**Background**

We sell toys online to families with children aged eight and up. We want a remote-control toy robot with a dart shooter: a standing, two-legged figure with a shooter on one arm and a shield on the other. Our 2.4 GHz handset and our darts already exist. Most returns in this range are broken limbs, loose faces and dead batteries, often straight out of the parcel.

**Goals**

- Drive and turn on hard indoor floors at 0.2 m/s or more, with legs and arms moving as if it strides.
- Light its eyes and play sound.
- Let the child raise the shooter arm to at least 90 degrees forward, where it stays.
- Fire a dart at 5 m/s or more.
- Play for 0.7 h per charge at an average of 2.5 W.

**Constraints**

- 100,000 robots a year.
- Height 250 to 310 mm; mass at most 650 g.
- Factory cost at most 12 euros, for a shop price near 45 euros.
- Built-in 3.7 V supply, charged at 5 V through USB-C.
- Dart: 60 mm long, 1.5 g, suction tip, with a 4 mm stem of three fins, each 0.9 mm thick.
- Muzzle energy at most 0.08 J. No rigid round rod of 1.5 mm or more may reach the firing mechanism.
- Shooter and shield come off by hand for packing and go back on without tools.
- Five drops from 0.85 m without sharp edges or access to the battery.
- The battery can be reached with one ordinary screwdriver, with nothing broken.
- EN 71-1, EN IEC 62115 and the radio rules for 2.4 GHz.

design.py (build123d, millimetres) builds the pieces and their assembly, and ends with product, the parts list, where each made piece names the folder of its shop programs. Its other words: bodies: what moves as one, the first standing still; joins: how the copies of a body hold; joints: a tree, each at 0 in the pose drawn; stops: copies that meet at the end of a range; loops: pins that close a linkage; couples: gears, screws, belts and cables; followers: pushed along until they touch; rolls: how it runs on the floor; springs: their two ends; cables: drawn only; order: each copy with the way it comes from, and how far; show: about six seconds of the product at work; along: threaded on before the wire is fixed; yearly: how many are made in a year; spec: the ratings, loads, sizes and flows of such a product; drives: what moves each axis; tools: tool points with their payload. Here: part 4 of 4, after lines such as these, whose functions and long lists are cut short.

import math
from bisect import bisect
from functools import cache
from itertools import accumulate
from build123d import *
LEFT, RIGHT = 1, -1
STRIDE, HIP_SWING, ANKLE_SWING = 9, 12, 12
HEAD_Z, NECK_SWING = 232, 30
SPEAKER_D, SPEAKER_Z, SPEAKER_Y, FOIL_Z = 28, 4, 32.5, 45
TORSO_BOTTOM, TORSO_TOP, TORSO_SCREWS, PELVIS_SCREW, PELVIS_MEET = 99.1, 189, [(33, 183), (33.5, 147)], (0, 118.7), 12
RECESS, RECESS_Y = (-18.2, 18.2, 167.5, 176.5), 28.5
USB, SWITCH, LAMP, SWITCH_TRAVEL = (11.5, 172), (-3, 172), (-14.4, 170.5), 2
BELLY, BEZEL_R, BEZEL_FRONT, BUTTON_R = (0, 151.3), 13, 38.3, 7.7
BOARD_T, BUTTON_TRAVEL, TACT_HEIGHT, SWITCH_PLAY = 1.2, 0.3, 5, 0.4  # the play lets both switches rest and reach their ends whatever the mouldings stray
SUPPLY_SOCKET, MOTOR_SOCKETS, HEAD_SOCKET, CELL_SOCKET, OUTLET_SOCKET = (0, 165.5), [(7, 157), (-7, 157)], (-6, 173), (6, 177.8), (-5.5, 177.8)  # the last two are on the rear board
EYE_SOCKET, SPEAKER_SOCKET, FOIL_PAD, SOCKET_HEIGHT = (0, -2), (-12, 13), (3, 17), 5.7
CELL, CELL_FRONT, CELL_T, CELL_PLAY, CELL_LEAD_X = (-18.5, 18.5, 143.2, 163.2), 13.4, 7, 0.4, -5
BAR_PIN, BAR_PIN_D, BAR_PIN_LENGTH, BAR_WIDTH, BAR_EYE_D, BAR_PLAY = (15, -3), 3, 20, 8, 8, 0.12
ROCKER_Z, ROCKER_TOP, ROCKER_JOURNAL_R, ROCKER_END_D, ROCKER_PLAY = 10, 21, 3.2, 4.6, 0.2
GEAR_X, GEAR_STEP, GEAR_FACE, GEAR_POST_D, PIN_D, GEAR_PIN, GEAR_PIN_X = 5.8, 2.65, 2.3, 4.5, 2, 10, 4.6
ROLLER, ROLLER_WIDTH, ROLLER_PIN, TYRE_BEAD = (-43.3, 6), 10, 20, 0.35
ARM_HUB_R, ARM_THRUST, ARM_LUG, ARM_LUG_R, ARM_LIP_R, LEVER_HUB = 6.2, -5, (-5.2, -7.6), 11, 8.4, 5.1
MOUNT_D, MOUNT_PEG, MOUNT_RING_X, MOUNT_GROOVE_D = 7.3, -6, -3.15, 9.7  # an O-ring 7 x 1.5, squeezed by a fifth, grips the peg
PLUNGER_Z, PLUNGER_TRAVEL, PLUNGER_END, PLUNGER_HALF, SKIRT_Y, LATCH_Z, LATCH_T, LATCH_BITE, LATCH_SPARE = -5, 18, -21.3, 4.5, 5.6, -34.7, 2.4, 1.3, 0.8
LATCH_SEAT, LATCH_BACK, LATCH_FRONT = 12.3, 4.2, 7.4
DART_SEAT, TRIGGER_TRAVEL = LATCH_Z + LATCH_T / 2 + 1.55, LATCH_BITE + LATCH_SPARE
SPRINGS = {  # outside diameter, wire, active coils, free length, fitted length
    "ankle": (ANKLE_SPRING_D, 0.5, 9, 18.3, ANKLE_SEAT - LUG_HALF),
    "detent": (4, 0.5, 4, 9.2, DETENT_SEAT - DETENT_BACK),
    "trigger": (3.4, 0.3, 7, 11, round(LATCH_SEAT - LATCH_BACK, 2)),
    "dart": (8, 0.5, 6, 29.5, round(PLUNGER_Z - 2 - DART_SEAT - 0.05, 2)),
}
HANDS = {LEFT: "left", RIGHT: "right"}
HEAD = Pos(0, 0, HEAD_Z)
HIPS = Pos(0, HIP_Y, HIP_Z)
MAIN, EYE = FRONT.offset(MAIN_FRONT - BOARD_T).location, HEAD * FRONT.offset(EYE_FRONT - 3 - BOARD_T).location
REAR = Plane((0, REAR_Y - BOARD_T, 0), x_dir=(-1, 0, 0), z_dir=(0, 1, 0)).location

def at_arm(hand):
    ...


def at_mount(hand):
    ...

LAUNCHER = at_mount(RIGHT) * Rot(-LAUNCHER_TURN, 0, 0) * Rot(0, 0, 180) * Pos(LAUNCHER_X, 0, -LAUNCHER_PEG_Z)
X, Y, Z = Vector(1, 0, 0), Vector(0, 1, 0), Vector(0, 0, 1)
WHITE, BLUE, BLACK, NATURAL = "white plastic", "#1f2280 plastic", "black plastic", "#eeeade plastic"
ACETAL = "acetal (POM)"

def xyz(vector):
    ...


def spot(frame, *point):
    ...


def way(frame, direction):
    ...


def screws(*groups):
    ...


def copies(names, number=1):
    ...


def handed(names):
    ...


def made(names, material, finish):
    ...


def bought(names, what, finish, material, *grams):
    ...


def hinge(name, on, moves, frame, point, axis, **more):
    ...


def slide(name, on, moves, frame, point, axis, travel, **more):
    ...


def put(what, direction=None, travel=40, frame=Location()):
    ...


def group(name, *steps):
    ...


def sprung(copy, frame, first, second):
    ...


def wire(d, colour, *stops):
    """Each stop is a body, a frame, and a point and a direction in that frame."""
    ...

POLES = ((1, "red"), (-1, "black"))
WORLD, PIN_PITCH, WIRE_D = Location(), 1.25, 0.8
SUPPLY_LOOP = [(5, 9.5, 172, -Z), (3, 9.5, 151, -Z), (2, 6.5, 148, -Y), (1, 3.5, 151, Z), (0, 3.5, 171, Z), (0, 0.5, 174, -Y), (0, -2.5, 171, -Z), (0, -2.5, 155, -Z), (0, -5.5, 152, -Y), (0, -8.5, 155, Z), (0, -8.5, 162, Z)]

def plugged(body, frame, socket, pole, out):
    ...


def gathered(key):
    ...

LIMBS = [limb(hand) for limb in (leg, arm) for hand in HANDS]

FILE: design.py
BOARD_PARTS = {
    "Main board-1": ["Tact switch-1", "Two-way socket-1", "Two-way socket-2", "Four-way socket-1", "Six-way socket-1"],
    "Rear board-1": ["USB socket-1", "Slide switch-1", "Three-way socket-1", "Four-way socket-2"],
    "Eye board-1": ["Two-way socket-5", "Six-way socket-2"],
}

product = {
    "name": "Remote-control toy robot with dart launcher",
    "yearly": 100000,
    "pieces": {
        **made("Helmet front, Helmet back, Torso front, Torso back, Leg bar, " + handed("thigh outer, thigh inner, foot outer, foot inner, shoulder front, shoulder back, forearm front, forearm back"), "ABS", WHITE),
        **made("Crest, Ear cap, Chest plate, Shoulder cap, Toe cap, Shield, Launcher front, Launcher back, Muzzle cap, Trigger, " + handed("fin, front trim, side trim"), "ABS", BLUE),
        **made("Chin, Eye mask, Cell cover, Slider, Upper arm front, Upper arm back, " + handed("hip frame, shin outer, shin inner"), "ABS", BLACK),
        **made("Rocker, Arm rod, Arm lever, Shoulder shaft, Detent, Plunger, Pinion, Double gear, Axle gear, Gear case, Gear lid, Wheel, Roller, " + handed("hip crank"), ACETAL, NATURAL),
        **made("Visor, Belly button", "PC", "#0e0e12 plastic"),
        **made("Eye diffuser", "PC", "#e8eef2 plastic"),
        **made(handed("window"), "PC", "#86604a plastic"),
        **made("Tyre", "TPE", "black rubber"),
        **made("Axle", "cold-heading steel C10C", "zinc steel"),
        **made("Ankle spring, Detent spring, Trigger spring, Dart spring", "spring steel", "steel"),
        **made("Main board, Rear board, Eye board", "FR4", "green plastic"),
        **{name: {"bought": what} for name, what in (("Screw", "TAPPING 2.3x8"), ("Eye board screw", "TAPPING 2.3x10"), ("Gear case screw", "TAPPING 2.3x16"),
                                                     ("Gear pin", f"ISO2338 2x{GEAR_PIN}"), ("Roller pin", f"ISO2338 2x{ROLLER_PIN}"), ("Bar pin", f"ISO2338 {BAR_PIN_D}x{BAR_PIN_LENGTH}"), ("Neck ring", "ORING 18x2"), ("Elbow ring", "ORING 12x2"),
                                                     ("Mount ring", "ORING 7x1.5"), ("Bumper ring", "ORING 7x1.5"))},
        **bought("Motor, Rotor", "brushed DC motor size 130, 3.7 V 1.5 W 9000 rpm, knurled shaft, with 100 nF on a tag board", "zinc steel", "steel", 11, 6),
        **bought("Cell", "lithium polymer cell 702035, 3.7 V 500 mAh 5 C, with 3 A protection circuit", "aluminium", "lithium polymer", 10),
        **bought("Cell pad", "self-adhesive EVA foam tape 15 x 3", "black rubber", "foam", 0.1),
        **bought("Speaker", "speaker 28 mm, 8 ohm 0.5 W", "zinc steel", "steel", 5),
        **bought("Touch foil", "self-adhesive copper foil 0.1 mm", "copper", "copper", 0.1),
        **bought("Two-way socket", "keyed 1.25 mm header with plug, 2 ways, 2 A on AWG 28", NATURAL, "PA6", 0.1),
        **bought("Three-way socket", "keyed 1.25 mm header with plug, 3 ways, 2 A on AWG 26", NATURAL, "PA6", 0.1),
        **bought("Four-way socket", "keyed 1.25 mm header with plug, 4 ways, 2 A on AWG 28", NATURAL, "PA6", 0.15),
        **bought("Six-way socket", "keyed 1.25 mm header with plug, 6 ways, 1 A", NATURAL, "PA6", 0.2),
        **bought("USB socket", "upright USB-C receptacle, 5 V 3 A", "steel", "stainless steel 304", 0.7),
        **bought("Slide switch, Switch lever", "slide switch SPDT, 12 V 0.1 A", "steel", "steel", 0.4, 0.1),
        **bought("Tact switch, Tact plunger", "tact switch 6 x 6 x 5, 12 V 50 mA", BLACK, "PA6", 0.2, 0.05),
    },
    "bodies": {
        "torso": ["Torso front-1", "Torso back-1"],
        "head": copies("Helmet front, Helmet back, Visor, Chin, Crest, Left fin, Right fin, Eye mask, Eye board, Speaker, Touch foil, Neck ring") + BOARD_PARTS["Eye board-1"]
        + copies("Ear cap, Eye diffuser, Eye board screw", 1) + copies("Ear cap, Eye diffuser, Eye board screw", 2) + screws("helmet", "visor"),
        "rocker": ["Rocker-1"],
        **{body: members for limb in LIMBS for body, members in limb["bodies"].items()},
        "launcher": copies("Launcher front, Launcher back, Muzzle cap, Bumper ring, Dart spring, Trigger spring") + screws("launcher"),
        "plunger": ["Plunger-1"],
        "trigger": ["Trigger-1"],
        "belly button": copies("Belly button, Tact plunger"),
        "power switch": copies("Slider, Switch lever"),
    },
    "joins": [
        *[[*copies(pair), "glue"] for pair in ("Left window, Torso front", "Right window, Torso front", "Chin, Helmet front", "Crest, Helmet front", "Speaker, Helmet back", "Touch foil, Crest", "Cell pad, Torso back")],
        ["Shield-1", "Mount ring-1", "press"],  # it turns and pulls off by hand
        ["Bumper ring-1", "Muzzle cap-1", "press"],
        ["Ear cap-1", "Left fin-1", "glue"], ["Ear cap-2", "Right fin-1", "glue"],
        *[[part, board, "solder"] for board, parts in BOARD_PARTS.items() for part in parts],
        *gathered("joins"),
    ],
    "joints": [
        hinge("neck", "torso", "head", WORLD, (0, 0, TORSO_TOP), Z, range=[-NECK_SWING, NECK_SWING], holds_by=copies("Neck ring, Torso front")),
        hinge("rocker", "torso", "rocker", HIPS, (0, 0, ROCKER_TOP - 3), Z),
        *gathered("joints"),
        hinge("launcher", "right forearm", "launcher", at_mount(RIGHT), (-MOUNT_RING_X, 0, 0), X, holds_by=["Mount ring-2", "Launcher front-1"]),  # it also pulls off by hand
        slide("plunger", "launcher", "plunger", LAUNCHER, (0, 0, PLUNGER_Z), -Z, [0, PLUNGER_TRAVEL]),
        slide("trigger", "launcher", "trigger", LAUNCHER, (0, 0, LATCH_Z), -Y, [-TRIGGER_TRAVEL, 0]),
        slide("belly button", "torso", "belly button", WORLD, (BELLY[0], -BEZEL_FRONT, BELLY[1]), Y, [0, BUTTON_TRAVEL]),  # the button also has SWITCH_PLAY outward, off its switch
        slide("power switch", "torso", "power switch", WORLD, (SWITCH[0], RECESS_Y, SWITCH[1]), -X, [0, SWITCH_TRAVEL], holds_by=copies("Slide switch, Switch lever")),
    ],
    "stops": [*[{"joint": "neck", "at": angle, "between": copies("Helmet back, Torso back")} for angle in (-NECK_SWING, NECK_SWING)], *gathered("stops"),
              {"joint": "plunger", "at": 0, "between": copies("Plunger, Bumper ring")}, {"joint": "plunger", "at": PLUNGER_TRAVEL, "between": copies("Plunger, Launcher front")},
              {"joint": "trigger", "at": 0, "between": copies("Trigger, Launcher back")}],
    "loops": gathered("loops"),
    "couples": gathered("couples"),
    "followers": [*gathered("followers"), {"joint": "trigger", "between": copies("Trigger, Plunger"), "toward": 1}],
    "springs": [
        *gathered("springs"),
        sprung("Dart spring-1", LAUNCHER, ("launcher", 0, 0, PLUNGER_Z - 2 - SPRINGS["dart"][4]), ("plunger", 0, 0, PLUNGER_Z - 2)),
        sprung("Trigger spring-1", LAUNCHER, ("launcher", 0, LATCH_SEAT, LATCH_Z), ("trigger", 0, LATCH_BACK, LATCH_Z)),
    ],
    "rolls": {"along": xyz(-Y), "wheels": [[f"{side} {joint}", f"{piece}-{n}"] for n, side in enumerate(HANDS.values(), 1) for joint, piece in (("wheel", "Tyre"), ("roller", "Roller"))]},
    "drives": gathered("drives"),
    "tools": [{"on": f"{side.title()} forearm front-1", "at": spot(at_mount(hand), 0, 0, 0), "payload_kg": 0.025} for hand, side in HANDS.items()],
    # VBUS, 5 V 0.3 A: from the USB-C socket to the charger on the rear board, which charges the cell at 0.25 A through the cell's pair.
    # VBAT, 3.7 V, 1.1 A driving with sound and lights and 1.8 A at start or stall: from the cell's three-way plug through a resettable fuse (holds 1.5 A, 1.3 at 40 C; trips at 3 A) and two MOSFETs,
    # which the slide switch (the stop) shuts off, then by the four-way supply lead, two cores a pole, to the main board. Its 0.35 ohm in all leave 3.07 V at stall.
    # The supply lead is long enough to be plugged in with the back 60 mm off, and folds into the chest. No plug fits a socket of another kind of circuit on its board.
    # Motors: each on one bridge of the main board's AT8833, limited to 0.74 A, by a pair with a plug at each end through hip, thigh and shin. No brakes or encoders: moves are timed.
    # 3.0 V, 60 mA: from the main board's regulator to the controller and the radio. The belly button is a tact switch on the main board, with three LEDs under it.
    # 2.5 V, 1 mA: from the eye board's own filtered regulator to the touch sensor.
    # Six cores through the neck carry VBAT, ground, eyes, touch and the two speaker lines to the eye board; a pair goes on to the speaker and one wire to the touch foil.
    "cables": [
        *[wire(WIRE_D, colour, ("torso", WORLD, (CELL_LEAD_X + pole * 0.6, CELL_FRONT + 2, CELL[3]), Z), ("torso", WORLD, (CELL_LEAD_X + pole * 0.6, 9, 173), (0, -0.3, 1)), plugged("torso", REAR, CELL_SOCKET, -2 * pole, -1)) for pole, colour in POLES],
        *[wire(WIRE_D, colour, plugged("torso", REAR, OUTLET_SOCKET, -pin, 1), *[("torso", WORLD, (x + pin * PIN_PITCH / 2, y, z), heading) for x, y, z, heading in SUPPLY_LOOP], plugged("torso", MAIN, SUPPLY_SOCKET, pin, -1))
          for pole, colour in POLES for pin in (pole, 3 * pole)],
        wire(2.6, "grey", plugged("torso", MAIN, HEAD_SOCKET, 0, 1), ("torso", WORLD, (-3.5, 1.5, 184), Z), ("head", HEAD, (0, 2, -25), Z), ("head", HEAD, (0, 1, -14), Z), plugged("head", EYE, EYE_SOCKET, 0, -1)),
        *[wire(WIRE_D, colour, plugged("head", EYE, SPEAKER_SOCKET, pole, 1), ("head", HEAD, (pole * 3, SPEAKER_Y - 3, SPEAKER_Z + 7.5), Y)) for pole, colour in POLES],
        wire(WIRE_D, "yellow", ("head", EYE, (*FOIL_PAD, 0), -Z), ("head", HEAD, (0, 0, 36), Z), ("head", HEAD, (0, 0, FOIL_Z - 0.1), Z)),
        *gathered("cables"),
    ],
    "order": [
        *gathered("order"),
        group("frame", put("@left leg"), put("Rocker-1", -X), put("@right leg", -X, 60), put(screws("hips"), X, 70), put("Left side trim-1", X, 12), put("Right side trim-1", -X, 12)),
        group("main board", put("Main board-1"), put(copies("Tact switch, Tact plunger"), -Y, 8), put(BOARD_PARTS["Main board-1"][1:], Y, 8)),
        group("rear board", put("Rear board-1"), put("USB socket-1", Y, 8), put(copies("Slide switch, Switch lever"), Y, 8), put(BOARD_PARTS["Rear board-1"][2:], -Y, 8)),
        group("eye board", put("Eye board-1"), put(BOARD_PARTS["Eye board-1"], Y, 8)),
        group("crest", put("Crest-1"), put("Touch foil-1", -Z, 20)),
        group("nape", put("Helmet back-1"), put("Speaker-1", -Y)),
        group("head", put("Helmet front-1"), put("Chin-1", -Y, 15), put("Visor-1", Y), put("Eye mask-1", Y), put(["Eye diffuser-1", "Eye diffuser-2"], Y), put("@eye board", Y), put(["Eye board screw-1", "Eye board screw-2"], Y),
              put(screws("visor"), Y), put("@nape", Y), put(screws("helmet"), Y), put(copies("Left fin, Right fin"), (Y + Z).normalized()), put("Ear cap-1", X, 15), put("Ear cap-2", -X, 15), put("@crest", Z, 25), put("Neck ring-1", -Z, 10)),
        group("back", put("Torso back-1"), put("Slider-1", -Y), put("@rear board", -Y), put(screws("rear"), -Y), put("Cell pad-1", -Y), put("Cell-1", -Y), put("Cell cover-1", -Y), put(screws("cover"), -Y)),
        group("plunger", put("Muzzle cap-1"), put("Bumper ring-1", -Z, 8, LAUNCHER), put("Plunger-1", -Z, 12, LAUNCHER), put("Dart spring-1", -Z, 40, LAUNCHER)),
        group("launcher", put("Launcher back-1"), put("Trigger-1", Y, 30, LAUNCHER), put("@plunger", Y, 30, LAUNCHER), put("Trigger spring-1", Y, 15, LAUNCHER), put("Launcher front-1", Y, 30, LAUNCHER),
              put(screws("launcher"), Y, 25, LAUNCHER)),
        put("Torso front-1"), put("Belly button-1", -Y, 20), put("Chest plate-1", -Y), put(screws("plate"), Y), put(copies("Left window, Right window"), -Y, 15), put("@main board", Y), put(screws("main"), Y),
        put("@left arm", Y, 80), put("@right arm", Y, 80), put("@frame", Y, 110),
        *[{"put": [f"Arm lever-{n}"], "path": [way(at_arm(hand), X * (-hand * (LEVER_HUB + 0.5))), [0, 40, 0]]} for n, hand in enumerate(HANDS, 1)],
        put("@head", Y, 80), put("@back", Y, 60), put(screws("torso"), Y), put("Shield-1", X, 30, at_mount(LEFT)), put("@launcher", -X, 20, at_mount(RIGHT)),
    ],
    "show": [
        {"light": True, "seconds": 0.3},
        {"move": {"roll": 60, "left hip": STRIDE + HIP_SWING, "neck": 25}, "seconds": 1.1},
        {"move": {"roll": 120, "left hip": STRIDE - HIP_SWING, "neck": -25}, "seconds": 1.1},
        {"move": {"roll": 150, "left hip": STRIDE, "neck": 0, "left elbow": 45, "left shoulder": -50}, "seconds": 1.1},
        {"move": {"right shoulder": -45, "right elbow": 10, "launcher": 150, "plunger": PLUNGER_TRAVEL}, "seconds": 1},
        {"move": {"plunger": 0}, "seconds": 0.3},
        {"move": {"roll": 0, "left hip": 0, "left elbow": 0, "left shoulder": 0, "right shoulder": 0, "right elbow": 0, "launcher": 0}, "seconds": 1.4},
    ],
    "spec": {"grams": 500, "volts": 3.7, "watts": 2.5, "run_hours": 0.7, "size": [None, None, 280]},
}
